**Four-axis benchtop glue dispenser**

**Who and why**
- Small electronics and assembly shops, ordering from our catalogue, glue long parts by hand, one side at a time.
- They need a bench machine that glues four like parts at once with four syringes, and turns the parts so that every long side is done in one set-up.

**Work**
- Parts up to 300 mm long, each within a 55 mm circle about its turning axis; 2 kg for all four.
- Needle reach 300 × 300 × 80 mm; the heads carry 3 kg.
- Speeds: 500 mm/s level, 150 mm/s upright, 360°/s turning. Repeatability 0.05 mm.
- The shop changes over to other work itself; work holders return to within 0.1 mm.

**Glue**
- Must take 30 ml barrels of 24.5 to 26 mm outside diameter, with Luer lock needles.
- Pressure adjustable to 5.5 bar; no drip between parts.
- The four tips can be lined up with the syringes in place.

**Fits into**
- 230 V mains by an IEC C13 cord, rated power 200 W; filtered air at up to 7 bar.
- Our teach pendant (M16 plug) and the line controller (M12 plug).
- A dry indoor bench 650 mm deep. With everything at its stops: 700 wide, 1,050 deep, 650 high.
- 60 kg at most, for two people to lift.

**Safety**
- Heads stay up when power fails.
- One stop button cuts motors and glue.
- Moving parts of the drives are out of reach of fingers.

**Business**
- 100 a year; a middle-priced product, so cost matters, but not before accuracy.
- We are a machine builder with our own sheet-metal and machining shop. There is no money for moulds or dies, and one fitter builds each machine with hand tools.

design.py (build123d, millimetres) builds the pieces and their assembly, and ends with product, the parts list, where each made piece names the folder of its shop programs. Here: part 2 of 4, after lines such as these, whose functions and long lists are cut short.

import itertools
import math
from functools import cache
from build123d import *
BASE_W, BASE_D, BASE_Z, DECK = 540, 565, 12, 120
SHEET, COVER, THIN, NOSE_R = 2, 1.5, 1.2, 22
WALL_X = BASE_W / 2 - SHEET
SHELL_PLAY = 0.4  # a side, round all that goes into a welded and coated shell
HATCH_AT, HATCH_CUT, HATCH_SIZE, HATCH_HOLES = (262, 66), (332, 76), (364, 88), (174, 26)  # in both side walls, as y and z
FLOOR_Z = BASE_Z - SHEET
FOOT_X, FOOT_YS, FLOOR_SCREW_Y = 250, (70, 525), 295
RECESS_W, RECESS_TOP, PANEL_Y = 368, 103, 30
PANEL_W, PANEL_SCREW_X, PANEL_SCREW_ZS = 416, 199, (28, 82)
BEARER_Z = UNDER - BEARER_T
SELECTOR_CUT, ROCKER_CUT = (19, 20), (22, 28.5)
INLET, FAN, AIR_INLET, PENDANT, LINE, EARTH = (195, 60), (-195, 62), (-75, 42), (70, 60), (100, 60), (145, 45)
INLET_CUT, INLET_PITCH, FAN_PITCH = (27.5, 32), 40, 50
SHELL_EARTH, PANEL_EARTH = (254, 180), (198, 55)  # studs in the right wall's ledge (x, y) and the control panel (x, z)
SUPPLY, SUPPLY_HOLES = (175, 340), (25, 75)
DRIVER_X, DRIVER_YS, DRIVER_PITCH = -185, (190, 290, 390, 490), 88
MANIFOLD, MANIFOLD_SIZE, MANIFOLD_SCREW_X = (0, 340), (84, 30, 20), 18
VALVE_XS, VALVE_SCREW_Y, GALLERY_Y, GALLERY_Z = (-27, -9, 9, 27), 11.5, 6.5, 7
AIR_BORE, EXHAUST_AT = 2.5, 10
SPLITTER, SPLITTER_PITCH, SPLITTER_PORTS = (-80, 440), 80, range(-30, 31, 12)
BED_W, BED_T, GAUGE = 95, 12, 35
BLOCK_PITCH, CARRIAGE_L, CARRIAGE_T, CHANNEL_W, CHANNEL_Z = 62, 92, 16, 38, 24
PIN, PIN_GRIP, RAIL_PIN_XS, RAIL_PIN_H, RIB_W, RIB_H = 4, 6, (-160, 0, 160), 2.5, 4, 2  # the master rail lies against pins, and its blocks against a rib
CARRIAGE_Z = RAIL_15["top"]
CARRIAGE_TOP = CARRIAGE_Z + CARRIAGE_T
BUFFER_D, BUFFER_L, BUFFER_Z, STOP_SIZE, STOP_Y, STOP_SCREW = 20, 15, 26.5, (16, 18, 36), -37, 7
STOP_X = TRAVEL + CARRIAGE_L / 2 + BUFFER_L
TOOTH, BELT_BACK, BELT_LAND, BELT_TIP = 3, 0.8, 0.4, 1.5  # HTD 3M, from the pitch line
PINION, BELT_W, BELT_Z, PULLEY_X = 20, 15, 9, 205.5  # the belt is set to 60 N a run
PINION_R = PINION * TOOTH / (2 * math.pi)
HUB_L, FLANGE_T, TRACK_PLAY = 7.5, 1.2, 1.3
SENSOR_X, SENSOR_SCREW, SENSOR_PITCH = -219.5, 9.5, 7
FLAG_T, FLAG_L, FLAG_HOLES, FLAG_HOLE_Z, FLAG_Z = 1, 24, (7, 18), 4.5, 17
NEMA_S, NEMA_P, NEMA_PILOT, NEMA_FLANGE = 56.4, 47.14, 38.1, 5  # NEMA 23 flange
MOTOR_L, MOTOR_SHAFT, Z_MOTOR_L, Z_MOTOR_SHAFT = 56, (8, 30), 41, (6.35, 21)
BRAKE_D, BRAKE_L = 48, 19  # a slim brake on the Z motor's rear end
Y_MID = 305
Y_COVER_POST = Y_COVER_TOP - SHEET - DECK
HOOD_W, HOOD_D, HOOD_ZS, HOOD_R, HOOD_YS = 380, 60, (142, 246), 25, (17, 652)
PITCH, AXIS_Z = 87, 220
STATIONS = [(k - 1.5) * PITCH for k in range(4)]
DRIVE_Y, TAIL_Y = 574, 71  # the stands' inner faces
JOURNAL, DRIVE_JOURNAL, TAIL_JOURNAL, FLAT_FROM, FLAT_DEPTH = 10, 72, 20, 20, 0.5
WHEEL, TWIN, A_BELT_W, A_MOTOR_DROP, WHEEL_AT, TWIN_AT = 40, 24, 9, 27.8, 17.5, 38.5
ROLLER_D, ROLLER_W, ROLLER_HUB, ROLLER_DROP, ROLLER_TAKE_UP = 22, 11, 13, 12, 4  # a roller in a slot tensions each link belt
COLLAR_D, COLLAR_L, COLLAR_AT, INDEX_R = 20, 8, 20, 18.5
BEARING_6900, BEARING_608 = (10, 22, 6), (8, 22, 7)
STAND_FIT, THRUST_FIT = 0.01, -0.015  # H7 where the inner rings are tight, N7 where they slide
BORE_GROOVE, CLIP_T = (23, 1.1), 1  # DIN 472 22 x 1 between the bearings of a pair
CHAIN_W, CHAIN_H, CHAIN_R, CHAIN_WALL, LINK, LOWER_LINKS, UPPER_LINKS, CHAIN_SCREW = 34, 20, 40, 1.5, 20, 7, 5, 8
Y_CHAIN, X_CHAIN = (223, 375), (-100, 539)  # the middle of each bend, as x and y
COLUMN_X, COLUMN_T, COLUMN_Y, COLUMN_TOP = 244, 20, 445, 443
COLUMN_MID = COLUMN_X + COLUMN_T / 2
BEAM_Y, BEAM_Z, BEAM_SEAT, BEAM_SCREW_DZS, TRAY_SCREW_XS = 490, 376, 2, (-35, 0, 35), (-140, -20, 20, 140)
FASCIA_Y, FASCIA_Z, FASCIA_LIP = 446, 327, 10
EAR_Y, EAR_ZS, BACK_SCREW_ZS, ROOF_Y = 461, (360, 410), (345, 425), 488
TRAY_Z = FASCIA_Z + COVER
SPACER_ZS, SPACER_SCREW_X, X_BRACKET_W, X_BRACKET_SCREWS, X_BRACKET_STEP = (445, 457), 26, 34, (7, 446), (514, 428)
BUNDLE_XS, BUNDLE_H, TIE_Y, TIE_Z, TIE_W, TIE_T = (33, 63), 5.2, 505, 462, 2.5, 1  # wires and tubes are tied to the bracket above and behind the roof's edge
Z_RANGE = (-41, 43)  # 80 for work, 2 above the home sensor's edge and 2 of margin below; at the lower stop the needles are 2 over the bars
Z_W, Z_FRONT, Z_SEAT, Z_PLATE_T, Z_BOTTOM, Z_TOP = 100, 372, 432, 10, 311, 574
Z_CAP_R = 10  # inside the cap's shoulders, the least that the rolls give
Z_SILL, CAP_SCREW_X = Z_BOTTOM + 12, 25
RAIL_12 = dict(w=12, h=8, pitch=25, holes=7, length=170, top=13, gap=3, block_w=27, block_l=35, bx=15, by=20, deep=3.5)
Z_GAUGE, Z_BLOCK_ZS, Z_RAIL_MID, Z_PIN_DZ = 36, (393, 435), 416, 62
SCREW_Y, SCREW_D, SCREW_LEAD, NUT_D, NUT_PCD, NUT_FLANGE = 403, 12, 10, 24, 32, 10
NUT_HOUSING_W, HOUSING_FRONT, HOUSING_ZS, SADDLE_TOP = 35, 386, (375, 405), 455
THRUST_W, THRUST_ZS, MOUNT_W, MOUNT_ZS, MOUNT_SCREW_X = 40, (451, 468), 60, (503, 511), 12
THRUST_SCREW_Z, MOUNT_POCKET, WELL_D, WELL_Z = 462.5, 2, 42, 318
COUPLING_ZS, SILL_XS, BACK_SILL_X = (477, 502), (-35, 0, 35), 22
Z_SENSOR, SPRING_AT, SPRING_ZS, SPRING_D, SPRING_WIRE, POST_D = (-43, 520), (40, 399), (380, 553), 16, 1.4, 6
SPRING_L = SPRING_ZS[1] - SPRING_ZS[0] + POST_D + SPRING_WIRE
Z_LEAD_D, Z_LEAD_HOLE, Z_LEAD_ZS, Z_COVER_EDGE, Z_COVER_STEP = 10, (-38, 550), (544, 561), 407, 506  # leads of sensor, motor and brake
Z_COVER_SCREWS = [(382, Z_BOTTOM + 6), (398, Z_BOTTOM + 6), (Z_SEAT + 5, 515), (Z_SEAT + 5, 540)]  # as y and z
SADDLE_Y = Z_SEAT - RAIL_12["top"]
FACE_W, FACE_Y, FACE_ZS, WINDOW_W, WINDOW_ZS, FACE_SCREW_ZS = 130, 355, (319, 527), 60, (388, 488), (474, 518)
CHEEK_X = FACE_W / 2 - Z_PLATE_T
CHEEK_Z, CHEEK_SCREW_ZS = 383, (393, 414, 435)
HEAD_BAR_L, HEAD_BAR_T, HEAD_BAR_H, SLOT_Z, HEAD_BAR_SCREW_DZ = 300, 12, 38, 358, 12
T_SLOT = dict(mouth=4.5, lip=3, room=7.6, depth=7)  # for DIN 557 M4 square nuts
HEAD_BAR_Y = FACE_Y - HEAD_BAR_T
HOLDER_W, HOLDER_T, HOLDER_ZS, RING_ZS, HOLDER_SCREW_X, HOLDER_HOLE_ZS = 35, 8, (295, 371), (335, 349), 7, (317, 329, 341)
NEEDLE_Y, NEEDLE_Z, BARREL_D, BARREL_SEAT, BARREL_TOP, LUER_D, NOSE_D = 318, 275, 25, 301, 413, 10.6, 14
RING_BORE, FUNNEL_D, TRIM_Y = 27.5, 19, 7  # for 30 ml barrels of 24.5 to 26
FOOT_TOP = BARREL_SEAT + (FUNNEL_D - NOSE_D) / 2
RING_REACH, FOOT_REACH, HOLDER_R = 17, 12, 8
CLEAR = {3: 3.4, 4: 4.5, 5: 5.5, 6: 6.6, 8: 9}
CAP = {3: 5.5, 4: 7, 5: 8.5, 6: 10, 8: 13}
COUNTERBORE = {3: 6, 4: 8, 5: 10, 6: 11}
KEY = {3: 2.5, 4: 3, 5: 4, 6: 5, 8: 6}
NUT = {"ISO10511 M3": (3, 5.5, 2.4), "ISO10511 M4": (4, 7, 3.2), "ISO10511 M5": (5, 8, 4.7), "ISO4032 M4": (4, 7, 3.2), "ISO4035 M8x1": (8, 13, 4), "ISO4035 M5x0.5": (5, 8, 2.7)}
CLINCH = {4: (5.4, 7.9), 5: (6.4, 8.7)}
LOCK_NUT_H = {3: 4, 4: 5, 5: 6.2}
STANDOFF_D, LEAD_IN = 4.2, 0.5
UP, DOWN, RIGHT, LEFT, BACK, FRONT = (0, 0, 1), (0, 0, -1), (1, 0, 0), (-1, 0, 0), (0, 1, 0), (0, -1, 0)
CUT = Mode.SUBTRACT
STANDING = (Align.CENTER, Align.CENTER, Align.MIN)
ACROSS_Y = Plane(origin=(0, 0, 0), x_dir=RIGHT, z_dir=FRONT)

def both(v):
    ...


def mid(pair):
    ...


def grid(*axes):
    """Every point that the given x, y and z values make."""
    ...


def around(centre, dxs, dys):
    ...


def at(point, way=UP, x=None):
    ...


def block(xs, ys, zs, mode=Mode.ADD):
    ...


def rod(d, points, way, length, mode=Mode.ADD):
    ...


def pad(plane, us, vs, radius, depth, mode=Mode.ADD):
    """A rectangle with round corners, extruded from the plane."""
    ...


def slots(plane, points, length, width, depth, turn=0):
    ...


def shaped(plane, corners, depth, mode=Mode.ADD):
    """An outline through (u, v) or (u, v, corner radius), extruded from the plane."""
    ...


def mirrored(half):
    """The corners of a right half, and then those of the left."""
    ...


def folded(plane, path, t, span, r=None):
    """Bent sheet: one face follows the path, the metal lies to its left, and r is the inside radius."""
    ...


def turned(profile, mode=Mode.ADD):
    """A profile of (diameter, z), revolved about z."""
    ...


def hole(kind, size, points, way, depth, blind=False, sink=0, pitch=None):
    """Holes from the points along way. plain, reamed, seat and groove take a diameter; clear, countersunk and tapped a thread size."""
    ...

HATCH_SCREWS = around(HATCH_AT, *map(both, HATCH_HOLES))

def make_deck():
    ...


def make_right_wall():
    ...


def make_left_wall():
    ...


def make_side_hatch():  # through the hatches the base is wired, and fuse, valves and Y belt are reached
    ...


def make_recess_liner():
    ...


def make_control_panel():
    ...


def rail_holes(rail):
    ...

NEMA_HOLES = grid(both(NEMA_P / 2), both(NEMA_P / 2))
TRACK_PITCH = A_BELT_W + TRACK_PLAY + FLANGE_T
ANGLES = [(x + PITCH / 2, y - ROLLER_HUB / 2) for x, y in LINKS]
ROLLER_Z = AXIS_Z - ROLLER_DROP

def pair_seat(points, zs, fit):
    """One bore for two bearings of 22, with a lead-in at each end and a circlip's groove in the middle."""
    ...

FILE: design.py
def make_beam_fascia():
    lip, ear = FASCIA_Y + FASCIA_LIP, EAR_Y + 8
    with BuildPart() as fascia:
        folded(Plane.YZ, [(lip, COLUMN_TOP), (FASCIA_Y, COLUMN_TOP), (FASCIA_Y, FASCIA_Z), (lip, FASCIA_Z)], COVER, both(COLUMN_X - 3 * COVER))
        folded(Plane.XY, [(-COLUMN_X, ear), (-COLUMN_X, FASCIA_Y), (COLUMN_X, FASCIA_Y), (COLUMN_X, ear)], COVER, (FASCIA_Z + 3 * COVER, COLUMN_TOP - 3 * COVER))
        for side in (-1, 1):
            hole("plain", CLINCH[4][0], grid(side * COLUMN_X, EAR_Y, EAR_ZS), (-side, 0, 0), COVER)
    return fascia.part


X_CHAIN_SEAT = TRAY_Z + 2 * CHAIN_R
X_CHAIN_FOOT = around(X_CHAIN, (LOWER_LINKS - 0.5) * LINK, both(CHAIN_SCREW))
X_CHAIN_HEAD = around(X_CHAIN, (UPPER_LINKS - 0.5) * LINK, both(CHAIN_SCREW))
TRAY_SCREWS = grid(TRAY_SCREW_XS, BEAM_Y + BED_T / 2)


def make_beam_cover():
    back = BASE_D + COVER
    with BuildPart() as cover:
        folded(Plane.YZ, [(BEAM_Y, FASCIA_Z), (back, FASCIA_Z), (back, COLUMN_TOP), (ROOF_Y, COLUMN_TOP)], COVER, both(COLUMN_X - 0.5))
        pad(ACROSS_Y.offset(-BASE_D), both(COLUMN_X + COLUMN_T), (FASCIA_Z + 3 * COVER, COLUMN_TOP - 3 * COVER), 2, -COVER)
        hole("clear", 4, grid(both(COLUMN_MID), BASE_D, BACK_SCREW_ZS), BACK, COVER)
        hole("clear", 4, [(*p, FASCIA_Z) for p in TRAY_SCREWS], UP, COVER)
        hole("plain", CLINCH[4][0], [(*p, FASCIA_Z) for p in X_CHAIN_FOOT], UP, COVER)
        hole("plain", 9, [(*p, COLUMN_TOP) for p in X_CHAIN_FOOT + X_CHAIN_HEAD], DOWN, COVER)  # for the key of the chain's screws
    return cover.part


def make_carriage_chain_bracket():
    face, (step, over), seat, top = BEAM_Y - CARRIAGE_Z, X_BRACKET_STEP, X_CHAIN_SEAT - SHEET, TIE_Z + 6
    tie_xs = (BUNDLE_XS[0] - TIE_T / 2, BUNDLE_XS[1] + TIE_T / 2)
    with BuildPart() as bracket:
        folded(Plane.YZ, [(face, top), (face, over), (step, over), (step, seat), (X_CHAIN[1] + CHAIN_W / 2, seat)], SHEET, both(X_BRACKET_W / 2))
        folded(Plane.YZ, [(face, top), (face, over), (TIE_Y + 5, over)], SHEET, (X_BRACKET_W / 2, BUNDLE_XS[1] + 6))  # the tray for the bundle
        slots(Plane.XY.offset(over), grid(tie_xs, TIE_Y), TIE_W + 3, TIE_T + 1.5, SHEET, 90)
        slots(ACROSS_Y.offset(-face), grid(tie_xs, TIE_Z), TIE_W + 3, TIE_T + 1.5, -SHEET, 90)
        hole("plain", 10, [(SPACER_SCREW_X, face, mid(SPACER_ZS))], BACK, SHEET)
        hole("clear", 4, grid(both(X_BRACKET_SCREWS[0]), face, X_BRACKET_SCREWS[1]), BACK, SHEET)
        hole("plain", CLINCH[4][0], [(*p, seat) for p in X_CHAIN_HEAD], UP, SHEET)
    return bracket.part


# ---------------------------------------------------------------- Z unit
Z_BACK = Z_SEAT + Z_PLATE_T
Z_SENSOR_SCREWS = around(Z_SENSOR, both(SENSOR_PITCH / 2), SENSOR_SCREW)
Z_RAIL_SCREWS = grid(both(Z_GAUGE), [Z_RAIL_MID + s for s in rail_holes(RAIL_12)])
Z_RAIL_PINS = grid(-Z_GAUGE - (RAIL_12["w"] + PIN) / 2, [Z_RAIL_MID + s for s in both(Z_PIN_DZ)])
Z_BLOCKS = grid(both(Z_GAUGE), Z_BLOCK_ZS)
Z_BLOCK_SCREWS = [p for centre in Z_BLOCKS for p in around(centre, both(RAIL_12["by"] / 2), both(RAIL_12["bx"] / 2))]
NUT_SCREWS = around((0, SCREW_Y), *[both(NUT_PCD / 2 * math.sin(math.radians(45)))] * 2)
Z_FLAG_Y = SADDLE_Y - 0.5
Z_FLAG_SCREWS = grid([Z_SENSOR[0] + y for y in FLAG_HOLES], Z_FLAG_Y - FLAG_HOLE_Z, SADDLE_TOP)
SILL_YS = (Z_SEAT + Z_PLATE_T / 2, BEAM_Y - CARRIAGE_Z - CARRIAGE_T / 2)
CAP_SCREWS = grid(both(CAP_SCREW_X), Z_SEAT + Z_PLATE_T / 2)
MOUNT_Y, Z_COVER_X = Z_SEAT + MOUNT_POCKET, Z_W / 2 + SHELL_PLAY + THIN


def make_top_spacer():
    with BuildPart() as spacer:
        block(both(Z_W / 2), (Z_BACK, BEAM_Y - CARRIAGE_TOP), SPACER_ZS)
        hole("clear", 5, grid(both(SPACER_SCREW_X), Z_BACK, mid(SPACER_ZS)), BACK, BEAM_Y - CARRIAGE_TOP - Z_BACK)
    return spacer.part


def make_z_back_plate():  # the rail's pins and the pockets that line up screw and motor are cut in one set-up
    with BuildPart() as plate:
        shaped(ACROSS_Y.offset(-Z_SEAT), mirrored([(Z_W / 2, Z_SILL), (Z_W / 2, Z_TOP - THIN, Z_CAP_R)]), -Z_PLATE_T)
        for width, (low, high) in ((THRUST_W, THRUST_ZS), (MOUNT_W, MOUNT_ZS)):
            pad(ACROSS_Y.offset(-Z_SEAT), both(width / 2 + 0.02), (low - 5, high + 5), 4.5, -MOUNT_POCKET, CUT)
        for kind, size, places in (("tapped", 3, Z_RAIL_SCREWS + Z_SENSOR_SCREWS), ("tapped", 6, [(SPRING_AT[0], SPRING_ZS[1])]), ("tapped", 5, grid(both(SPACER_SCREW_X), mid(SPACER_ZS))),
                                   ("clear", 5, grid(both(MOUNT_SCREW_X), THRUST_SCREW_Z)), ("clear", 4, grid(both(MOUNT_SCREW_X), mid(MOUNT_ZS))), ("plain", Z_LEAD_D, [Z_LEAD_HOLE]), ("reamed", PIN, Z_RAIL_PINS)):
            hole(kind, size, [(x, Z_SEAT, z) for x, z in places], BACK, Z_PLATE_T)
        slots(ACROSS_Y.offset(-Z_SEAT), [(0, mid(Z_LEAD_ZS))], Z_LEAD_ZS[1] - Z_LEAD_ZS[0] + Z_LEAD_D, Z_LEAD_D, -Z_PLATE_T, 90)  # the motor's lead slides down it as the shaft enters the coupling
        hole("tapped", 4, grid(both(BACK_SILL_X), SILL_YS[0], Z_SILL), UP, 10, blind=True)
        hole("tapped", 3, [(*p, Z_TOP - THIN) for p in CAP_SCREWS], DOWN, 6, blind=True)
        for side in (-1, 1):
            hole("tapped", 3, [(side * Z_W / 2, *p) for p in Z_COVER_SCREWS[2:]], (-side, 0, 0), 6, blind=True)
    return plate.part


def make_z_bottom_plate():  # the short screw hangs from its thrust bearings, and its end turns free here
    with BuildPart() as plate:
        block(both(Z_W / 2), (Z_FRONT, BEAM_Y - CARRIAGE_Z), (Z_BOTTOM, Z_SILL))
        hole("plain", SCREW_D + 2, [(0, SCREW_Y, Z_SILL)], DOWN, Z_SILL - Z_BOTTOM)
        hole("plain", WELL_D, [(0, SCREW_Y, Z_SILL)], DOWN, Z_SILL - WELL_Z, blind=True)  # for the cushion and the heads of the nut's screws
        hole("clear", 4, grid(both(BACK_SILL_X), SILL_YS[0], Z_SILL) + grid(SILL_XS, SILL_YS[1], Z_SILL), DOWN, Z_SILL - Z_BOTTOM)
        for side in (-1, 1):
            hole("tapped", 3, [(side * Z_W / 2, *p) for p in Z_COVER_SCREWS[:2]], (-side, 0, 0), 6, blind=True)
    return plate.part


def make_thrust_block():
    low, high = THRUST_ZS
    with BuildPart() as part:
        shaped(Plane.XY.offset(low), mirrored([(THRUST_W / 2, HOUSING_FRONT, 2), (THRUST_W / 2, MOUNT_Y)]), high - low)
        pair_seat([(0, SCREW_Y)], THRUST_ZS, THRUST_FIT)
        hole("tapped", 5, grid(both(MOUNT_SCREW_X), MOUNT_Y, THRUST_SCREW_Z), FRONT, 14, blind=True)
    return part.part


def make_z_motor_plate():
    low, high = MOUNT_ZS
    with BuildPart() as plate:
        shaped(Plane.XY.offset(low), mirrored([(MOUNT_W / 2, 2 * SCREW_Y - Z_SEAT, 2), (MOUNT_W / 2, MOUNT_Y)]), high - low)
        hole("seat", NEMA_PILOT + 0.1, [(0, SCREW_Y, high)], DOWN, high - low)
        hole("tapped", 5, [(x, SCREW_Y + y, high) for x, y in NEMA_HOLES], DOWN, high - low)
        hole("tapped", 4, grid(both(MOUNT_SCREW_X), MOUNT_Y, mid(MOUNT_ZS)), FRONT, 10, blind=True)
    return plate.part


def make_z_saddle():
    (low, high), front, notch = HOUSING_ZS, SADDLE_Y - Z_PLATE_T, THRUST_W / 2 + 1
    with BuildPart() as saddle:
        shaped(ACROSS_Y.offset(-SADDLE_Y), mirrored([(CHEEK_X, low), (CHEEK_X, SADDLE_TOP), (notch, SADDLE_TOP), (notch, high, 5)]), Z_PLATE_T)
        block(both(NUT_HOUSING_W / 2), (HOUSING_FRONT, front), HOUSING_ZS)
        block((-CHEEK_X, -Z_GAUGE - RAIL_12["block_w"] / 2), (SADDLE_Y, SADDLE_Y + RIB_H), (low, SADDLE_TOP))
        hole("seat", NUT_D, [(0, SCREW_Y, low)], UP, high - low)
        hole("tapped", 4, [(*p, low) for p in NUT_SCREWS], UP, 12, blind=True)
        hole("clear", 3, [(x, front, z) for x, z in Z_BLOCK_SCREWS], BACK, Z_PLATE_T, sink=3)
        hole("tapped", 4, [(SPRING_AT[0], front, SPRING_ZS[0])], BACK, Z_PLATE_T)
        hole("tapped", 3, Z_FLAG_SCREWS, DOWN, 6, blind=True)
        for side in (-1, 1):
            hole("tapped", 4, grid(side * CHEEK_X, front + Z_PLATE_T / 2, CHEEK_SCREW_ZS), (-side, 0, 0), 8, blind=True)
    return saddle.part


def make_z_cover_wrap():
    half = Z_COVER_X
    with BuildPart() as wrap:
        folded(ACROSS_Y, mirrored([(half, Z_BOTTOM), (half, Z_TOP)]), THIN, (-Z_BACK, -Z_FRONT), Z_CAP_R)
        pad(Plane.YZ.offset(-half), (Z_COVER_EDGE, Z_BACK + 10), (Z_BOTTOM - 10, Z_COVER_STEP), 3, 2 * half, CUT)  # the saddle's way
        hole("clear", 3, [(*p, Z_TOP) for p in CAP_SCREWS], DOWN, THIN)
        for side in (-1, 1):
            hole("clear", 3, [(side * half, *p) for p in Z_COVER_SCREWS], (-side, 0, 0), THIN)
    return wrap.part


def make_z_cover_face():
    with BuildPart() as face:
        shaped(ACROSS_Y.offset(-Z_FRONT), mirrored([(Z_COVER_X, Z_BOTTOM), (Z_COVER_X, Z_TOP, Z_CAP_R + THIN)]), THIN)
    return face.part


def make_balance_spring():
    """With its initial tension it pulls 13 to 32 N, and so takes the 24 N of the filled heads off the motor."""
    with BuildPart() as spring:
        bore, eye = SPRING_D - 2 * SPRING_WIRE, (POST_D + SPRING_WIRE) / 2
        turned([(bore, 0), (SPRING_D, 0), (SPRING_D, SPRING_L), (bore, SPRING_L)])
        rod(POST_D, grid(0, -SPRING_D, (eye, SPRING_L - eye)), BACK, 2 * SPRING_D, CUT)  # its hooks' eyes
    return spring.part


# ---------------------------------------------------------------- heads
def cheek(side):
    inner, outer = side * CHEEK_X, side * FACE_W / 2
    with BuildPart() as part:
        block((inner, outer), (FACE_Y + Z_PLATE_T, SADDLE_Y), (CHEEK_Z, FACE_ZS[1]))
        hole("clear", 4, grid(outer, SADDLE_Y - Z_PLATE_T / 2, CHEEK_SCREW_ZS), (-side, 0, 0), Z_PLATE_T, sink=4.5)
        hole("tapped", 4, grid((inner + outer) / 2, FACE_Y + Z_PLATE_T, FACE_SCREW_ZS), BACK, 12, blind=True)
    return part.part


def make_left_cheek():
    return cheek(-1)


def make_right_cheek():
    return cheek(1)


FACE_SCREWS = grid(both(CHEEK_X + Z_PLATE_T / 2), FACE_Y, FACE_SCREW_ZS)
HEAD_BAR_SCREWS = grid(STATIONS[1:3], [SLOT_Z + s for s in both(HEAD_BAR_SCREW_DZ)])


def make_face_plate():
    face = ACROSS_Y.offset(-FACE_Y)
    with BuildPart() as plate:
        pad(face, both(FACE_W / 2), FACE_ZS, 2, -Z_PLATE_T)
        pad(face, both(WINDOW_W / 2), WINDOW_ZS, 4.5, -Z_PLATE_T, CUT)
        hole("clear", 4, FACE_SCREWS, BACK, Z_PLATE_T)
        hole("tapped", 4, [(x, FACE_Y, z) for x, z in HEAD_BAR_SCREWS] + [(0, FACE_Y, FACE_ZS[0] + 7)], BACK, Z_PLATE_T)
    return plate.part


def make_head_bar():
    xs = both(HEAD_BAR_L / 2)
    with BuildPart() as bar:
        block(xs, (0, HEAD_BAR_T), both(HEAD_BAR_H / 2))
        block(xs, (0, T_SLOT["lip"]), both(T_SLOT["mouth"] / 2), CUT)
        block(xs, (T_SLOT["lip"], T_SLOT["depth"]), both(T_SLOT["room"] / 2), CUT)
        hole("clear", 4, [(x, 0, z - SLOT_Z) for x, z in HEAD_BAR_SCREWS], BACK, HEAD_BAR_T, sink=4.5)
    return bar.part


def make_head_holder():
    """About the barrel's axis: a slotted back that sets the pitch of the heads, a ring, and a foot whose funnel leads the Luer collar into its bore.

    The tips are lined up with the syringes in place. With its thumb screw slack, a barrel slides up to 3 for height.
    The thumb screw presses it into a V of two trim screws, which tilt it about the foot and move the tip at least 0.35 each way in x and y."""
    half, back, (low, high) = HOLDER_W / 2, HEAD_BAR_Y - NEEDLE_Y, HOLDER_ZS
    face = back - HOLDER_T
    with BuildPart() as holder:
        block(both(half), (face, back), HOLDER_ZS)
        for zs, reach in ((RING_ZS, RING_REACH), ((low, FOOT_TOP), FOOT_REACH)):
            shaped(Plane.XY.offset(zs[0]), mirrored([(half, face), (half, -reach, HOLDER_R)]), zs[1] - zs[0])
        slots(ACROSS_Y.offset(-face), grid(both(HOLDER_SCREW_X), SLOT_Z), 10.5, CLEAR[4], -HOLDER_T, 90)
        turned([(0, FOOT_TOP), (FUNNEL_D, FOOT_TOP), (LUER_D, FOOT_TOP - (FUNNEL_D - LUER_D) / 2), (0, FOOT_TOP - (FUNNEL_D - LUER_D) / 2)], CUT)
        hole("plain", RING_BORE, [(0, 0, RING_ZS[1])], DOWN, RING_ZS[1] - RING_ZS[0])
        hole("plain", LUER_D + 0.2, [(0, 0, low)], UP, FOOT_TOP - low)
        hole("tapped", 3, grid(0, back, HOLDER_HOLE_ZS), FRONT, back - BARREL_D / 2)
        for side in (-1, 1):
            hole("tapped", 3, grid(side * half, (-TRIM_Y, 0, TRIM_Y), mid(RING_ZS)), (-side, 0, 0), 7)
    return holder.part


# ---------------------------------------------------------------- bought parts
def hexagon(flats, zs, mode=Mode.ADD):
    with BuildSketch(Plane.XY.offset(zs[0])) as outline:
        RegularPolygon(flats / 2, 6, major_radius=False)
    extrude(outline.sketch, zs[1] - zs[0], mode=mode)


def ring(bore, outside, zs):
    with BuildPart() as part:
        turned([(bore, zs[0]), (outside, zs[0]), (outside, zs[1]), (bore, zs[1])])
    return part.part


def ring_nut(d, flats, zs, collar=0):
    with BuildPart() as part:
        hexagon(flats, zs)
        if collar:
            rod(0.9 * flats, [(0, 0, 0)], UP, collar)
        rod(d, [(0, 0, zs[0])], UP, max(collar, zs[1] - zs[0]), CUT)
    return part.part


@cache
def standard(name):
    """A screw, nut, pin or clinch part by its standard's name."""
    family, size = name.split()
    d, length = [*map(float, size.lstrip("M").split("x")), 0][:2]
    if name in NUT:
        return ring_nut(d, NUT[name][1], (0, NUT[name][2]), LOCK_NUT_H[d] if family == "ISO10511" else 0)
    shank = [(0, -length), (0.77 * d, -length), (d, 0.12 * d - length)]
    with BuildPart() as part:
        if family == "ISO4762":
            turned([*shank, (d, 0), (CAP[d], 0), (CAP[d], 0.9 * d), (0.9 * CAP[d], d), (0, d)])
            hexagon(KEY[d], (0.45 * d, d), CUT)
        elif family == "ISO7380":
            turned([*shank, (d, 0), (1.9 * d, 0), (1.9 * d, 0.08 * d), (1.72 * d, 0.22 * d), (0.8 * d, 0.55 * d), (0, 0.55 * d)])
            hexagon(0.62 * d, (0.15 * d, 0.55 * d), CUT)
        elif family == "ISO10642":
            turned([*shank, (d, -0.62 * d), (2.24 * d, 0), (0, 0)])
            hexagon(0.62 * d, (-0.44 * d, 0), CUT)
        elif family == "ISO4026":
            turned([*shank, (d, 0), (0, 0)])
            hexagon(d / 2, (-0.4 * length, 0), CUT)
        elif family == "CLINCH":
            turned([(d, -0.9), (CLINCH[d][0], -0.9), (CLINCH[d][0], 0), (CLINCH[d][1], 0), (CLINCH[d][1], 2), (d, 2)])
        elif family == "STANDOFF":
            turned([(d, 0), (STANDOFF_D, 0), (STANDOFF_D, length), (d, length)])
        else:
            turned([(0, 0), (0.8 * d, 0), (d, 0.1 * d), (d, length - 0.1 * d), (0.8 * d, length), (0, length)] if family == "ISO2338" else [(0, 0), (d, 0), (d, length), (0, length)])
    return part.part


def bearing_ring(size, outer):
    bore, outside, width = size
    race = bore + 0.32 * (outside - bore)
    return ring(race + 0.6, outside, (0, width)) if outer else ring(bore, race, (0, width))


def rail_section(rail, length, play, mode=Mode.ADD):
    w, h = rail["w"] / 2 + play, rail["h"]
    shaped(Plane.YZ.offset(-length / 2), mirrored([(w, -play), (w, 0.45 * h), (w - 1, 0.58 * h), (w - 1, 0.68 * h), (w, 0.8 * h), (w, h + play)]), length, mode)


def make_rail(rail):
    with BuildPart() as part:
        rail_section(rail, rail["length"], 0)
        hole("clear", 3, grid(rail_holes(rail), 0, rail["h"]), DOWN, rail["h"], sink=4.5)
    return part.part


def block_holes(rail):
    return grid(both(rail["bx"] / 2), both(rail["by"] / 2), rail["top"])


def make_rail_block(rail):
    with BuildPart() as part:
        block(both(0.32 * rail["block_l"]), both(rail["block_w"] / 2), (rail["gap"], rail["top"]))
        block(both(rail["block_l"] / 2), both(rail["block_w"] / 2 - 0.5), (rail["gap"], rail["top"] - 0.6))
        rail_section(rail, rail["block_l"], 0.1, CUT)
        rod(3, block_holes(rail), DOWN, rail["deep"], CUT)
    return part.part


def make_buffer():
    with BuildPart() as part:
        turned([(0, -STOP_SIZE[0]), (6, -STOP_SIZE[0]), (6, 0), (BUFFER_D, 0), (BUFFER_D, BUFFER_L - 1), (BUFFER_D - 2, BUFFER_L), (0, BUFFER_L)])
    return part.part


def make_cover_standoff():
    with BuildPart() as standoff:
        hexagon(5.5, (0, Y_COVER_POST))
        rod(3, [(0, 0, 0)], DOWN, 6)
        rod(3, [(0, 0, Y_COVER_POST)], DOWN, 6, CUT)
    return standoff.part


def make_motor(length, shaft):
    half = NEMA_S / 2
    with BuildPart() as motor:
        block(both(half), both(half), (-length, 0))
        chamfer(motor.edges().filter_by(Axis.Z), 4)
        for z in (NEMA_FLANGE + 3, length - 12):  # the seams of the end caps
            pad(Plane.XY.offset(-z), both(NEMA_S), both(NEMA_S), 1, 0.6, CUT)
            block(both(half - 2.5), both(half - 2.5), (-z, 0.6 - z))
        for x, y in NEMA_HOLES:
            pad(Plane.XY.offset(-NEMA_FLANGE), (x - math.copysign(4.8, x), 2 * x), (y - math.copysign(4.8, y), 2 * y), 4.5, -length, CUT)
        rod(NEMA_PILOT, [(0, 0, 0)], UP, 1.6)
        rod(5.2, [(*p, 0) for p in NEMA_HOLES], DOWN, NEMA_FLANGE, CUT)
        rod(shaft[0] + 0.2, [(0, 0, 1.6)], DOWN, 12, CUT)
    return motor.part


def make_motor_shaft(shaft):
    d, length = shaft
    with BuildPart() as part:
        turned([(0, -10), (d, -10), (d, length - LEAD_IN), (d - 2 * LEAD_IN, length), (0, length)])
        block((d / 2 - FLAT_DEPTH, d), both(d), (3, length), CUT)
    return part.part


def pitch_r(teeth):
    return teeth * TOOTH / (2 * math.pi)


def track_z(width, track=0):
    """The middle of a pulley's track, from the end of its hub."""
    return HUB_L + FLANGE_T + (width + TRACK_PLAY) / 2 + track * (width + TRACK_PLAY + FLANGE_T)


def toothed(teeth, width, tracks, phase):
    """Flanged tracks above a hub's length; a land stands at the angle phase."""
    r, length = pitch_r(teeth), FLANGE_T + tracks * (width + TRACK_PLAY + FLANGE_T)
    groove = [(-1.2, BELT_LAND), (-0.7, BELT_TIP + 0.15), (0.7, BELT_TIP + 0.15), (1.2, BELT_LAND)]
    spots = [(math.radians(phase) + ((k + 0.5) * TOOTH + u) / r, r - h) for k in range(teeth) for u, h in groove]
    shaped(Plane.XY.offset(HUB_L), [(q * math.cos(a), q * math.sin(a)) for a, q in spots], length)
    rod(round(2 * r + 3.5), grid(0, 0, [HUB_L + k * (width + TRACK_PLAY + FLANGE_T) for k in range(tracks + 1)]), UP, FLANGE_T)


def make_pulley(teeth, width, bore, hub, phase=0):
    with BuildPart() as pulley:
        toothed(teeth, width, 1, phase)
        rod(hub, [(0, 0, 0)], UP, HUB_L)
        rod(bore, [(0, 0, 0)], UP, 60, CUT)
        rod(4, [(0, 0, HUB_L / 2)], RIGHT, hub, CUT)
    return pulley.part


TWIN_HUB, TWIN_SLIT, TWIN_SCREW = (24, -1.5), 1, (3, 8.2, 2.7)


def make_twin_pulley():  # its slit hub clamps at any angle, so that the four bars are levelled together on a straightedge
    (hub, end), (_, y, z) = TWIN_HUB, TWIN_SCREW
    with BuildPart() as pulley:
        toothed(TWIN, A_BELT_W, 2, 0)
        rod(hub, [(0, 0, end)], UP, HUB_L - end)
        rod(JOURNAL, [(0, 0, end)], UP, 60, CUT)
        block(both(TWIN_SLIT / 2), (0, hub), (end, HUB_L), CUT)
        block(both(hub), (0, hub), (HUB_L - TWIN_SLIT, HUB_L), CUT)
        rod(COUNTERBORE[3], [TWIN_SCREW], RIGHT, hub, CUT)
        rod(CLEAR[3], [(0, y, z)], RIGHT, hub, CUT)
        rod(3, [(0, y, z)], LEFT, hub, CUT)
    return pulley.part


def make_idler_wheel():
    with BuildPart() as wheel:
        toothed(PINION, BELT_W, 1, 0)
        rod(8.2, [(0, 0, 0)], UP, 60, CUT)
    return wheel.part


def make_belt(wheels, width):
    """Clockwise round wheels (x, y, pitch radius); one with a negative radius bears on the belt's back."""
    runs = list(zip(wheels, wheels[1:] + wheels[:1]))
    normals = [math.atan2(b[1] - a[1], b[0] - a[0]) + math.acos((a[2] - b[2]) / math.dist(a[:2], b[:2])) for a, b in runs]
    legs = []  # straights and arcs in turn: length, then wheel and normal at each end
    for (a, b), normal, after in zip(runs, normals, normals[1:] + normals[:1]):
        sense = math.copysign(1, b[2])
        wrap = sense * (sense * (normal - after) % math.tau)
        legs += [(math.sqrt(math.dist(a[:2], b[:2]) ** 2 - (a[2] - b[2]) ** 2), (*a, normal), (*b, normal)), (b[2] * wrap, (*b, normal), (*b, normal - wrap))]

    def on(leg, share, h):
        x, y, r, normal = [p + share * (q - p) for p, q in zip(*leg[1:])]
        return x + (r + h) * math.cos(normal), y + (r + h) * math.sin(normal)

    def point(s, h):
        for leg in legs:
            if s <= leg[0]:
                return on(leg, s / leg[0], h)
            s -= leg[0]

    length = sum(leg[0] for leg in legs)
    count = round(length / TOOTH)
    tooth = [(-1.05, BELT_LAND - 0.05), (-0.55, BELT_TIP), (0.55, BELT_TIP), (1.05, BELT_LAND - 0.05)]
    with BuildPart() as belt:
        with BuildSketch():
            with BuildLine():
                for straight, arc in zip(legs[::2], legs[1::2]):
                    Line(*[on(straight, share, BELT_BACK) for share in (0, 1)])
                    ThreePointArc(*[on(arc, share, BELT_BACK) for share in (0, 0.5, 1)])
            make_face()
            Polygon(*[point((k + 0.5) * length / count + u, -h) for k in range(count) for u, h in tooth][::-1], align=None, mode=CUT)
        extrude(amount=width / 2, both=True)
    return belt.part


def make_slot_sensor():
    with BuildPart() as sensor:
        block((-3.5, SENSOR_SCREW + 4), both(6.7), (0, 4))
        block(both(3.5), both(6.7), (0, 22))
        block(both(3.5), both(2.5), (12, 22), CUT)
        rod(3.2, grid(SENSOR_SCREW, both(SENSOR_PITCH / 2), 0), UP, 4, CUT)
    return sensor.part


def make_plain(profile):
    with BuildPart() as part:
        turned(profile)
    return part.part


SCREW_ENDS = (WELL_Z - 2, COUPLING_ZS[0] + 11)
THRUST_PAIR = [mid(THRUST_ZS) + s for s in both(CLIP_T / 2 + BEARING_608[2])]
SCREW_LOCK = (THRUST_PAIR[1], THRUST_PAIR[1] + 10)


def make_ball_screw():
    top, journal = THRUST_PAIR[0], BEARING_608[0]
    with BuildPart() as screw:
        turned([(0, SCREW_ENDS[0]), (SCREW_D - 1, SCREW_ENDS[0]), (SCREW_D, SCREW_ENDS[0] + 0.5), (SCREW_D, top), (journal, top),
                (journal, SCREW_LOCK[1]), (6, SCREW_LOCK[1]), (6, SCREW_ENDS[1] - 0.5), (5, SCREW_ENDS[1]), (0, SCREW_ENDS[1])])
        block(both(3), (-6, FLAT_DEPTH - 3), (COUPLING_ZS[0], SCREW_ENDS[1]), CUT)
    return screw.part


def make_ball_nut():
    with BuildPart() as nut:
        rod(40, [(0, 0, 0)], DOWN, NUT_FLANGE)
        block(both(20), both(15), (-NUT_FLANGE, 0), Mode.INTERSECT)
        rod(NUT_D - 0.02, [(0, 0, 0)], UP, 30)
        rod(SCREW_D + 0.4, [(0, 0, -NUT_FLANGE)], UP, 40, CUT)
        rod(CLEAR[4], [(x, y - SCREW_Y, 0) for x, y in NUT_SCREWS], DOWN, NUT_FLANGE, CUT)
    return nut.part


COUPLING_SCREW_ZS = (COUPLING_ZS[0] + 5, COUPLING_ZS[1] - 5)


def make_coupling():
    low, high = COUPLING_ZS
    with BuildPart() as coupling:
        turned([(6, low), (20, low), (20, low + 10), (18, low + 10), (18, high - 10), (20, high - 10), (20, high), (Z_MOTOR_SHAFT[0], high), (Z_MOTOR_SHAFT[0], high - 13), (6, high - 13)])
        rod(4, grid(0, 0, COUPLING_SCREW_ZS), FRONT, 10, CUT)
    return coupling.part


def make_spring_post(length, stud, body):  # the hook lies in a neck at that length
    near, far = length - SPRING_D / 2 - 0.5, length + SPRING_D / 2 + 0.5
    return make_plain([(0, -8), (stud, -8), (stud, 0), (body, 0), (body, near), (POST_D, near), (POST_D, far), (10, far), (10, far + 3), (0, far + 3)])


def make_drag_chain():
    """The bend's middle is the origin; both runs go along +x, the fixed one below. Each end is screwed down."""
    t, h, half = CHAIN_WALL, CHAIN_H / 2, CHAIN_W / 2
    lower = [Location(((k + 0.5) * LINK, -CHAIN_R), 180) for k in range(LOWER_LINKS)]
    bend = [Location((0, 0), 15 + 30 * k) * Location((0, CHAIN_R)) for k in range(6)]
    upper = [Location(((k + 0.5) * LINK, CHAIN_R)) for k in range(UPPER_LINKS)]
    ends = [((LOWER_LINKS - 0.5) * LINK, -CHAIN_R - h), ((UPPER_LINKS - 0.5) * LINK, CHAIN_R - h)]
    with BuildPart() as chain:
        with BuildSketch(Plane.XY.offset(-half), mode=Mode.PRIVATE) as plates:
            with Locations(*lower, *bend, *upper):
                Polygon(*mirrored([(6.5, -h), (10.6, -4), (10.6, 3), (8.5, h)]), align=None)
            with Locations(*[p * Location((-LINK / 2, 0)) for p in (*lower[:-1], *bend, *upper)]):
                Circle(2, mode=CUT)
        extrude(plates.sketch, t)
        extrude(plates.sketch.moved(Location((0, 0, CHAIN_W - t))), t)
        with Locations(*[p * Location((0, s)) for p in (*lower[:-1], *bend, *upper[:-1]) for s in both(h - t / 2)]):
            Box(10, t, CHAIN_W)
        for x, y in ends:
            block((x - 6, x + 6), (y, y + t), both(half))
            rod(CLEAR[4], grid(x, y, both(CHAIN_SCREW)), BACK, t, CUT)
    return chain.part

def make_barrel():
    with BuildPart() as barrel:
        pad(Plane.XY.offset(BARREL_TOP), both(22), both(13.5), 9, -3)
        turned([(0, BARREL_SEAT - 9), (LUER_D, BARREL_SEAT - 9), (LUER_D, BARREL_SEAT), (NOSE_D, BARREL_SEAT), (BARREL_D, BARREL_SEAT + 7), (BARREL_D, BARREL_TOP), (0, BARREL_TOP)])
        turned([(0, BARREL_SEAT - 9), (7.8, BARREL_SEAT - 9), (7.8, BARREL_SEAT - 3), (2, BARREL_SEAT - 3), (2, BARREL_SEAT + 1), (12, BARREL_SEAT + 1.5),  # Luer lock, ISO 80369-7
                (22.6, BARREL_SEAT + 8), (22.6, BARREL_TOP), (0, BARREL_TOP)], CUT)
    return barrel.part


ADAPTER_TOP, ELBOW_STEM = BARREL_TOP + 3, 6
ADAPTER_Z = ADAPTER_TOP + 4


def make_air_adapter():  # a quarter turn hooks it under the barrel's ears
    ear = BARREL_TOP - 3
    with BuildPart() as adapter:
        block(both(26), both(8), (ear - 3, ADAPTER_TOP))
        block(both(23), both(8), (ear, BARREL_TOP), CUT)
        block(both(17), both(8), (ear - 3, ear), CUT)
        turned([(0, BARREL_TOP - 10), (22.6, BARREL_TOP - 10), (22.6, BARREL_TOP), (26, BARREL_TOP), (26, ADAPTER_TOP), (0, ADAPTER_TOP)])
        rod(2.5, [(0, 0, ADAPTER_TOP)], DOWN, 20, CUT)
        rod(ELBOW_STEM, [(0, 0, ADAPTER_TOP)], DOWN, 6, CUT)
    return adapter.part


def make_adapter_elbow():
    with BuildPart() as elbow:
        rod(9, [(0, 0, ADAPTER_TOP)], UP, 7)
        rod(ELBOW_STEM, [(0, 0, ADAPTER_TOP)], DOWN, 6)
        rod(5, [(0, 0, ADAPTER_Z)], RIGHT, 10)
        rod(2.5, [(0, 0, ADAPTER_Z)], RIGHT, 10, CUT)
        rod(2.5, [(0, 0, ADAPTER_Z + 1)], DOWN, 20, CUT)
    return elbow.part


def make_needle():
    hub = BARREL_SEAT - 9
    return make_plain([(0.8, NEEDLE_Z), (1.3, NEEDLE_Z), (1.3, hub - 8), (4, hub - 8), (6.5, hub - 1), (7.8, hub - 1), (7.8, hub + 6), (2, hub + 6), (2, hub - 5), (0.8, hub - 7)])


REGULATOR_PORTS, REGULATOR_BACK = {"in": (-12, -8), "out": (12, -8), "gauge": (0, 10)}, -56


def make_regulator():
    """Panel parts stand on the panel's face, z toward the user."""
    with BuildPart() as regulator:
        pad(Plane.XY.offset(-SHEET), both(20), both(20), 5, -46)
        turned([(0, -SHEET), (28, -SHEET), (28, 9), (24, 9), (24, 11), (27.5, 11), (27, 29), (24, 32), (18, 32), (18, 31), (0, 31)])
        with Locations((0, 0, 14)):
            with PolarLocations(14.4, 12):
                Cylinder(1.6, 18, align=STANDING, mode=CUT)
        rod(10, [(*p, REGULATOR_BACK) for p in REGULATOR_PORTS.values()], UP, 8)
    return regulator.part


def make_regulator_nut():
    with BuildPart() as nut:
        turned([(28, 0), (38, 0), (38, 5), (35, 7), (28, 7)])
        with PolarLocations(20, 12):
            Cylinder(2, 7, align=STANDING, mode=CUT)
    return nut.part


GAUGE_BACK, DIAL_SEAT, GAUGE_RIM, GAUGE_BORE = -36, 4, 6.5, 37


def make_gauge_dial():
    with BuildPart() as dial:
        turned([(3, DIAL_SEAT), (GAUGE_BORE, DIAL_SEAT), (GAUGE_BORE, DIAL_SEAT + 0.8), (3, DIAL_SEAT + 0.8)])
        with Locations((0, 0, DIAL_SEAT + 0.8)):
            with PolarLocations(15, 11, -45, 270, endpoint=True):
                Box(4, 0.7, 0.6, mode=CUT)
    return dial.part


def make_gauge_pointer():
    with BuildPart() as pointer:
        shaped(Plane.XY.offset(DIAL_SEAT + 1), mirrored([(1.4, -7), (0.3, 15)]), 0.6)
        rod(5, [(0, 0, DIAL_SEAT + 1)], UP, 1.2)
        rod(2, [(0, 0, DIAL_SEAT + 1)], UP, 1, CUT)
    return pointer.part


BUTTON_BACK, CAP_STEM = -26, 8


def make_button_body(square):
    with BuildPart() as body:
        if square:
            pad(Plane.XY, both(11), both(9), 1, 5)
        else:
            rod(19, [(0, 0, 0)], UP, 3)
        turned([(0, 0), (16, 0), (16, -15), (14, -15), (14, BUTTON_BACK), (0, BUTTON_BACK)])
        rod(CAP_STEM, [(0, 0, -2)], UP, 8, CUT)
    return body.part


def make_square_cap():
    with BuildPart() as cap:
        pad(Plane.XY.offset(5), both(8), both(7), 1.5, 4)
        rod(CAP_STEM, [(0, 0, -1)], UP, 6)
    return cap.part


SNAP_BACK = -26


def snap_in(bezel, cut):
    """A switch that clips into the panel: bezel, body and two barbs."""
    pad(Plane.XY, both(bezel[0] / 2), both(bezel[1] / 2), 1, 2.2)
    pad(Plane.XY, both(cut[0] / 2 - 0.1), both(cut[1] / 2 - 0.1), 1, SNAP_BACK)
    shaped(Plane.YZ.offset(-4), mirrored([(cut[1] / 2 - 0.1, -9), (cut[1] / 2 + 0.5, -SHEET - 0.05)]), 8)
    for side in (-1, 1):
        block(both(cut[0] / 2), (side * (cut[1] / 2 - 2), side * (cut[1] / 2 - 1)), (-14, -0.5), CUT)


def make_rocker_body():
    with BuildPart() as body:
        snap_in((25, 31), ROCKER_CUT)
    return body.part


def make_rocker():
    with BuildPart() as rocker:
        shaped(Plane.YZ.offset(-8.5), [(-11, 2.2), (11, 2.2), (11, 7.5), (0, 4.5), (-11, 3.5)], 17)
    return rocker.part


def make_selector():
    with BuildPart() as selector:
        snap_in((23, 23), SELECTOR_CUT)
        for x in both(4.5):
            block((x - 2.5, x + 2.5), both(3.5), (1.2, 2.2), CUT)
            for y in both(7.5):
                block((x - 2.5, x + 2.5), (y - 1.5, y + 1.5), (2.2, 4.5))
    return selector.part


INLET_BACK = -28


def make_mains_inlet():
    with BuildPart() as inlet:
        shaped(Plane.XY, mirrored([(15.5, -18, 2), (25, -4, 2), (25, 4, 2), (15.5, 18, 2)]), 3)
        pad(Plane.XY, both(INLET_CUT[0] / 2 - 0.2), both(INLET_CUT[1] / 2 - 0.2), 2, INLET_BACK)
        shaped(Plane.XY.offset(3), mirrored([(12.2, -3), (12.2, 8), (7, 13.2)]), -16, CUT)
        block(both(10), (-14, -6), (2, 3), CUT)
        for x, y in ((-7, 3), (7, 3), (0, 7)):
            block((x - 1, x + 1), (y - 2, y + 2), (-13, 0))
        rod(CLEAR[3], grid(both(INLET_PITCH / 2), 0, 0), UP, 3, CUT)
    return inlet.part


def make_fan():
    with BuildPart() as fan:
        pad(Plane.XY, both(30), both(30), 4, 25)
        turned([(31, 0), (57, 0), (57, 25), (31, 25)], CUT)
        with PolarLocations(22, 3):
            Box(15, 3, 3, align=STANDING)
        with Locations((0, 0, 14)):
            with PolarLocations(21, 7):
                Box(13, 15, 1, rotation=(50, 0, 0))
        rod(4.3, grid(both(FAN_PITCH / 2), both(FAN_PITCH / 2), 0), UP, 25, CUT)
    return fan.part


def make_ring_terminal():
    with BuildPart() as terminal:
        rod(8, [(0, 0, 0)], UP, 0.8)
        block((0, 8), both(2), (0, 0.8))
        rod(4.3, [(7, 0, 2.2)], RIGHT, 10)
        rod(4.3, [(0, 0, 0)], UP, 0.8, CUT)
    return terminal.part


SUPPLY_SIZE, SUPPLY_STEP = (115, 215, 30), 17


def make_power_supply():
    w, length, h = SUPPLY_SIZE
    with BuildPart() as supply:
        block(both(w / 2), both(length / 2), (0, h))
        block(both(w / 2 - 1), (-length / 2, SUPPLY_STEP - length / 2), (8, h), CUT)
        block(both(44), (1 - length / 2, 14 - length / 2), (8, 20))
        slots(Plane.XY.offset(h), grid(both(25), range(-70, 91, 20)), 40, 4, -1)
        rod(4, grid(*map(both, SUPPLY_HOLES), 0), UP, 5, CUT)
    return supply.part


DRIVER_FRONT, DRIVER_PLUGS, DRIVER_PLUG_Z = -38, {"signal": 28, "power": 6, "motor": -20}, 14


def make_driver():
    with BuildPart() as driver:
        block(both(48), both(30), (0, 4))
        block(both(39), both(30), (4, 25))
        for x in DRIVER_PLUGS.values():
            block((x - 9, x + 9), (DRIVER_FRONT, -30), (8, 20))
        slots(Plane.XY.offset(25), grid(range(-30, 31, 10), 5), 36, 4, -3, 90)
        rod(CLEAR[4], grid(both(DRIVER_PITCH / 2), 0, 0), UP, 4, CUT)
    return driver.part


VALVE_H, VALVE_PORT, VALVE_TOP = 14, (23, 5), 34


def make_valve():
    with BuildPart() as valve:
        block(both(7.5), both(15), (0, VALVE_H))
        block(both(7.5), both(7.5), (VALVE_H, VALVE_TOP))
        rod(9, [(0, 15, VALVE_PORT[1])], BACK, VALVE_PORT[0] - 15)
        rod(2.5, grid(0, both(GALLERY_Y), 0), UP, 4, CUT)
        rod(3.2, grid(0, both(VALVE_SCREW_Y), 0), UP, VALVE_H, CUT)
    return valve.part


FITTING_L, VENTURI_L, EXHAUST_L = 16, 34, 11


def make_push_in_fitting():
    with BuildPart() as fitting:
        turned([(2.5, -4), (5, -4), (5, 0), (9.8, 0), (9.8, FITTING_L), (4, FITTING_L), (4, 2), (2.5, 2)])
    return fitting.part


def make_venturi():  # the nozzle blows across the vacuum port and down the exhaust, to which that port is open at full bore
    nozzle, feed, feed_x, chamber, (floor, roof) = 0.7, 1.5, -3, 8, (16, 18)
    with BuildPart() as venturi:
        turned([(AIR_BORE, -4), (5, -4), (5, 0), (11, 0), (11, VENTURI_L), (4, VENTURI_L), (4, 20), (AIR_BORE, 20), (AIR_BORE, roof), (chamber, roof), (chamber, floor), (0, floor),
                (0, EXHAUST_AT + 2), (AIR_BORE, EXHAUST_AT + 2)])
        rod(6, [(3, 0, EXHAUST_AT)], RIGHT, EXHAUST_L - 3)
        rod(AIR_BORE, [(0, 0, EXHAUST_AT)], RIGHT, EXHAUST_L, CUT)
        rod(feed, [(feed_x, 0, floor)], DOWN, floor - EXHAUST_AT + 1, CUT)
        rod(nozzle, [(feed_x, 0, EXHAUST_AT)], RIGHT, -feed_x, CUT)
    return venturi.part


NEEDLE_VALVE_PORTS, NEEDLE_VALVE_BACK = both(5.5), -28


def make_needle_valve():
    with BuildPart() as valve:
        pad(Plane.XY.offset(-SHEET), both(11), both(7), 2, -18)
        turned([(0, -SHEET), (10, -SHEET), (10, 5), (4, 5), (4, 8), (9, 8), (9, 15), (0, 15)])
        rod(9, grid(NEEDLE_VALVE_PORTS, 0, NEEDLE_VALVE_BACK), UP, 8)
    return valve.part


SPLITTER_Z, SPLITTER_REACH = 9, 16


def make_air_splitter():
    with BuildPart() as splitter:
        block(both(SPLITTER_PITCH / 2 + 5), both(8), (0, 2 * SPLITTER_Z))
        rod(10, grid(SPLITTER_PORTS, 0, SPLITTER_Z), FRONT, SPLITTER_REACH)
        rod(12, [(0, 0, SPLITTER_Z)], BACK, SPLITTER_REACH)
        rod(4, grid(both(SPLITTER_PITCH / 2), 0, 0), UP, 10, CUT)
    return splitter.part


def make_square_nut():
    with BuildPart() as nut:
        block(both(3.5), both(3.5), (0, 3.2))
        rod(4, [(0, 0, 0)], UP, 3.2, CUT)
    return nut.part


def make_cable_tie():  # round the bundle, which lies along y on z = 0, and through the sheet under it
    left, right = BUNDLE_XS
    with BuildPart() as tie:
        block((left - TIE_T, right + TIE_T), both(TIE_W / 2), (-SHEET - TIE_T, BUNDLE_H + TIE_T))
        block((right + TIE_T, right + TIE_T + 3), both(2.3), (0, 5))
        block(BUNDLE_XS, both(TIE_W), (-SHEET, BUNDLE_H), CUT)
    return tie.part


def make_thumb_screw():
    with BuildPart() as screw:
        turned([(0, -10), (2.4, -10), (3, -9.7), (3, 0), (6, 0), (6, 5), (12, 5), (12, 7.5), (0, 7.5)])
        with Locations((0, 0, 5)):
            with PolarLocations(6.2, 18):
                Cylinder(0.5, 2.5, align=STANDING, mode=CUT)
    return screw.part


# ---------------------------------------------------------------- assembly
HERE = Location()
Y_SLIDE, X_SLIDE = at((0, Y_MID, BEARER_Z), UP, BACK), at((0, BEAM_Y, BEAM_Z), FRONT, RIGHT)
BEDS, CARRIAGES, ROTORS, IDLERS = ("frame", "frame"), ("table", "carriage"), ("Y rotor", "X rotor"), ("Y idler", "X idler")
SPINDLES = [f"spindle {k + 1}" for k in range(4)]
COPIES, STANDARD = {}, {}


def put(name, bodies, shape, places):
    """Copies of a piece, shared evenly among the bodies. shape may be the name of a standard part."""
    if isinstance(shape, str):
        STANDARD[name], shape = {"bought": shape}, standard(shape)
    bodies = [bodies] if isinstance(bodies, str) else bodies
    COPIES[name] = [(f"{name}-{k + 1}", bodies[k * len(bodies) // len(places)], p) for k, p in enumerate(places)]
    return [shape.moved(p) for p in places]


def facing(way, points, x=None):
    return [at(p, way, x) for p in points]


def level(z, points, way=UP):
    return facing(way, [(*p, z) for p in points])


def upright(y, points, way):
    return facing(way, [(x, y, z) for x, z in points], RIGHT if way == FRONT else LEFT)


def sides(x, points, out=1):
    return [at((side * x, *p), (side * out, 0, 0)) for side in (-1, 1) for p in points]


def slides(places):
    return [frame * p for frame in (Y_SLIDE, X_SLIDE) for p in places]


def panel(points, proud=0):
    return upright(PANEL_Y - proud, points, FRONT)


def spindles(z, stations=STATIONS):
    """Places z along each drive spindle, and along each tail spindle."""
    return [p for x in stations for p in (at((x, DRIVE_Y + z, AXIS_Z), BACK, LEFT), at((x, TAIL_Y - z, AXIS_Z), FRONT, RIGHT))]


def heads(z=0):
    return level(z, grid(STATIONS, NEEDLE_Y))


PULLEY_Z = BELT_Z - track_z(BELT_W)
IDLER_TOP = 19
A_MOTOR_Z = AXIS_Z - A_MOTOR_DROP
A_CENTRES, A_AIM = math.hypot(PITCH / 2, A_MOTOR_DROP), math.atan2(A_MOTOR_DROP, -PITCH / 2)
A_LEAN = math.asin((pitch_r(WHEEL) - PINION_R) / A_CENTRES)
A_LAND = A_AIM + math.pi / 2 + A_LEAN  # where the belt leaves both wheels
A_PHASE = math.degrees(A_LAND + A_CENTRES * math.cos(A_LEAN) % TOOTH / pitch_r(WHEEL)) + 90
A_ROTOR = at((0, DRIVE_Y, A_MOTOR_Z), BACK, (math.cos(A_LAND), 0, math.sin(A_LAND)))
WHEEL_END = DRIVE_Y + WHEEL_AT + track_z(A_BELT_W, 0.5) + FLANGE_T / 2
A_TRACK = WHEEL_END - track_z(A_BELT_W)
A_PINION = A_ROTOR * Pos(0, 0, A_TRACK - track_z(A_BELT_W) - DRIVE_Y)
A_WHEEL = at((STATIONS[1], WHEEL_END, AXIS_Z), FRONT, UP)
TWINS = facing(FRONT, grid(STATIONS, DRIVE_Y + TWIN_AT + 2 * TRACK_PITCH + FLANGE_T + HUB_L, AXIS_Z), UP)
LINK_WHEELS = [(0, 0, pitch_r(TWIN)), (PITCH, 0, pitch_r(TWIN)), (PITCH / 2, -ROLLER_DROP, -ROLLER_D / 2 - BELT_BACK)]
ROLLERS = [f"roller {k + 1}" for k in range(3)]
ROLLER_PLACES = facing(BACK, [(*p, ROLLER_Z) for p in ANGLES])
A_MOTOR_SCREWS = [(x, A_MOTOR_Z + z) for x, z in NEMA_HOLES]
HOODS = [Pos(0, HOOD_YS[0], 0), at((0, HOOD_YS[1], 0), UP, LEFT)]
INDEX_YS = (DRIVE_Y - 8, DRIVE_Y + COLLAR_AT - 0.3)
Z_BEARINGS = level(THRUST_PAIR[0], [(0, SCREW_Y)]) + level(THRUST_PAIR[1] - BEARING_608[2], [(0, SCREW_Y)])
VALVES = around(MANIFOLD, VALVE_XS, 0)
VALVE_Z = BASE_Z + MANIFOLD_SIZE[2]
PORT_X, PORT_Z = MANIFOLD_SIZE[0] / 2, BASE_Z + GALLERY_Z
HOLDER_SCREWS = [(x + dx, SLOT_Z) for x in STATIONS for dx in both(HOLDER_SCREW_X)]
ADAPTER_WAYS = (BACK, LEFT, RIGHT, BACK)
TRIM_TOP = math.sqrt((BARREL_D / 2) ** 2 - (TRIM_Y - 0.77 * 3 / 2) ** 2) + 6  # the rim of the screw's flat point meets the barrel
Z_MOTOR = at((0, SCREW_Y, MOUNT_ZS[1]), DOWN, FRONT)
STOPS = slides([at((side * STOP_X, STOP_Y, 0), UP, (side, 0, 0)) for side in (-1, 1)])
CUSHION_ZS = ((WELL_Z, HOUSING_ZS[0] - NUT_FLANGE + Z_RANGE[0]), (HOUSING_ZS[1] + Z_RANGE[1], THRUST_ZS[0]))
EARTH_STUDS = [at((EARTH[0], BASE_D, EARTH[1]), FRONT, UP), at((*SHELL_EARTH, BASE_Z), UP, BACK), at((PANEL_EARTH[0], PANEL_Y, PANEL_EARTH[1]), BACK, RIGHT)]
# Ring terminals as stud, height and turn. The inlet's lies lowest, under a nut of its own; the paint is masked round each stud.
EARTH_RINGS = [EARTH_STUDS[k] * Pos(0, 0, SHEET + z) * Rot(0, 0, turn) for k, z, turn in ((0, 0, 0), (0, 4, 90), (0, 4.8, -90), (1, 0, 0), (1, 0.8, 180), (2, 0, 0))]
SPRING_POSTS = (SADDLE_Y - Z_PLATE_T - SPRING_AT[1], Z_SEAT - SPRING_AT[1])


def set_screw(pulley, bore, length):
    return pulley * at((bore / 2 - FLAT_DEPTH + length, 0, HUB_L / 2), RIGHT)


def make_circlip(bore, outside):
    with BuildPart() as clip:
        turned([(bore, 0), (outside, 0), (outside, CLIP_T), (bore, CLIP_T)])
        block(both(bore / 10), (0, outside), (0, CLIP_T), CUT)
    return clip.part


def make_grommet():
    return make_plain([(10, -4), (14, -4), (16, -SHEET), (14, -SHEET), (14, 0), (18, 0), (18, 2), (10, 2)])


def make_foot():
    return make_plain([(11, 0), (26, 0), (30, FLOOR_Z), (5.3, FLOOR_Z), (5.3, FLOOR_Z / 2), (11, FLOOR_Z / 2)])


def make_gauge_case():
    return make_plain([(0, GAUGE_BACK), (10, GAUGE_BACK), (10, -28), (40, -28), (40, -5), (44, -5), (44, -SHEET), (40, -SHEET), (40, GAUGE_RIM), (GAUGE_BORE, GAUGE_RIM),
                       (GAUGE_BORE, DIAL_SEAT), (2, DIAL_SEAT), (2, DIAL_SEAT + 2), (0, DIAL_SEAT + 2)])


def make_gauge_bezel():
    return make_plain([(40, 0), (44, 0), (44, GAUGE_RIM), (41, GAUGE_RIM + 2), (35, GAUGE_RIM + 2), (35, GAUGE_RIM + 1), (40, GAUGE_RIM + 1)])


def make_gauge_glass():
    return make_plain([(0, GAUGE_RIM), (39.8, GAUGE_RIM), (39.8, GAUGE_RIM + 1), (0, GAUGE_RIM + 1)])


def make_round_cap():
    return make_plain([(0, -1), (CAP_STEM, -1), (CAP_STEM, 3), (15, 3), (15, 7), (13, 8), (0, 8)])


def make_stop_head():  # a mushroom that a palm can hit
    return make_plain([(0, -1), (CAP_STEM, -1), (CAP_STEM, 3), (15, 3), (15, 12), (30, 15), (30, 21), (27, 24), (0, 24)])


def make_socket(d):
    return make_plain([(0, -12), (d, -12), (d, 0), (d + 3, 0), (d + 3, 2.5), (d, 2.5), (d, 11.5), (d - 2.8, 11.5), (d - 2.8, 2), (0, 2)])


def make_z_brake():
    return make_plain([(0, -Z_MOTOR_L), (BRAKE_D, -Z_MOTOR_L), (BRAKE_D, 1 - Z_MOTOR_L - BRAKE_L), (BRAKE_D - 2, -Z_MOTOR_L - BRAKE_L), (0, -Z_MOTOR_L - BRAKE_L)])


def make_air_inlet():
    return make_plain([(6, -20), (14, -20), (14, 0), (18, 0), (18, 4), (14, 4), (14, 14), (8, 14), (8, -2), (6, -2)])


def make_piston():
    return make_plain([(0, 322), (12, 322), (22.6, 329), (22.6, 345), (20, 345), (20, 330), (0, 324)])


if __name__ == "__main__":
    assembly = Compound(children=[
        *put("Deck", "frame", make_deck(), [HERE]),  # Deck
        *put("Left wall", "frame", make_left_wall(), [HERE]),  # Left wall
        *put("Right wall", "frame", make_right_wall(), [HERE]),  # Right wall
        *put("Wall nut", "frame", "CLINCH M5", level(BASE_Z + SHEET, grid(both(FOOT_X), (*FOOT_YS, FLOOR_SCREW_Y)))),  # Wall nut
        *put("Side hatch", "frame", make_side_hatch(), [at((s * BASE_W / 2, *HATCH_AT), (s, 0, 0), BACK) for s in (-1, 1)]),  # Side hatch
        *put("Hatch nut", "frame", "CLINCH M4", sides(WALL_X, HATCH_SCREWS, -1)),  # Hatch nut
        *put("Hatch screw", "frame", "ISO7380 M4x8", sides(BASE_W / 2 + COVER, HATCH_SCREWS)),  # Hatch screw
        *put("Recess liner", "frame", make_recess_liner(), [HERE]),  # Recess liner
        *put("Liner nut", "frame", "CLINCH M4", upright(PANEL_Y - SHEET, grid(both(PANEL_SCREW_X), PANEL_SCREW_ZS), FRONT)),  # Liner nut
        *put("Control panel", "frame", make_control_panel(), [HERE]),  # Control panel
        *put("Panel screw", "frame", "ISO7380 M4x8", upright(PANEL_Y + SHEET, grid(both(PANEL_SCREW_X), PANEL_SCREW_ZS), BACK)),  # Panel screw
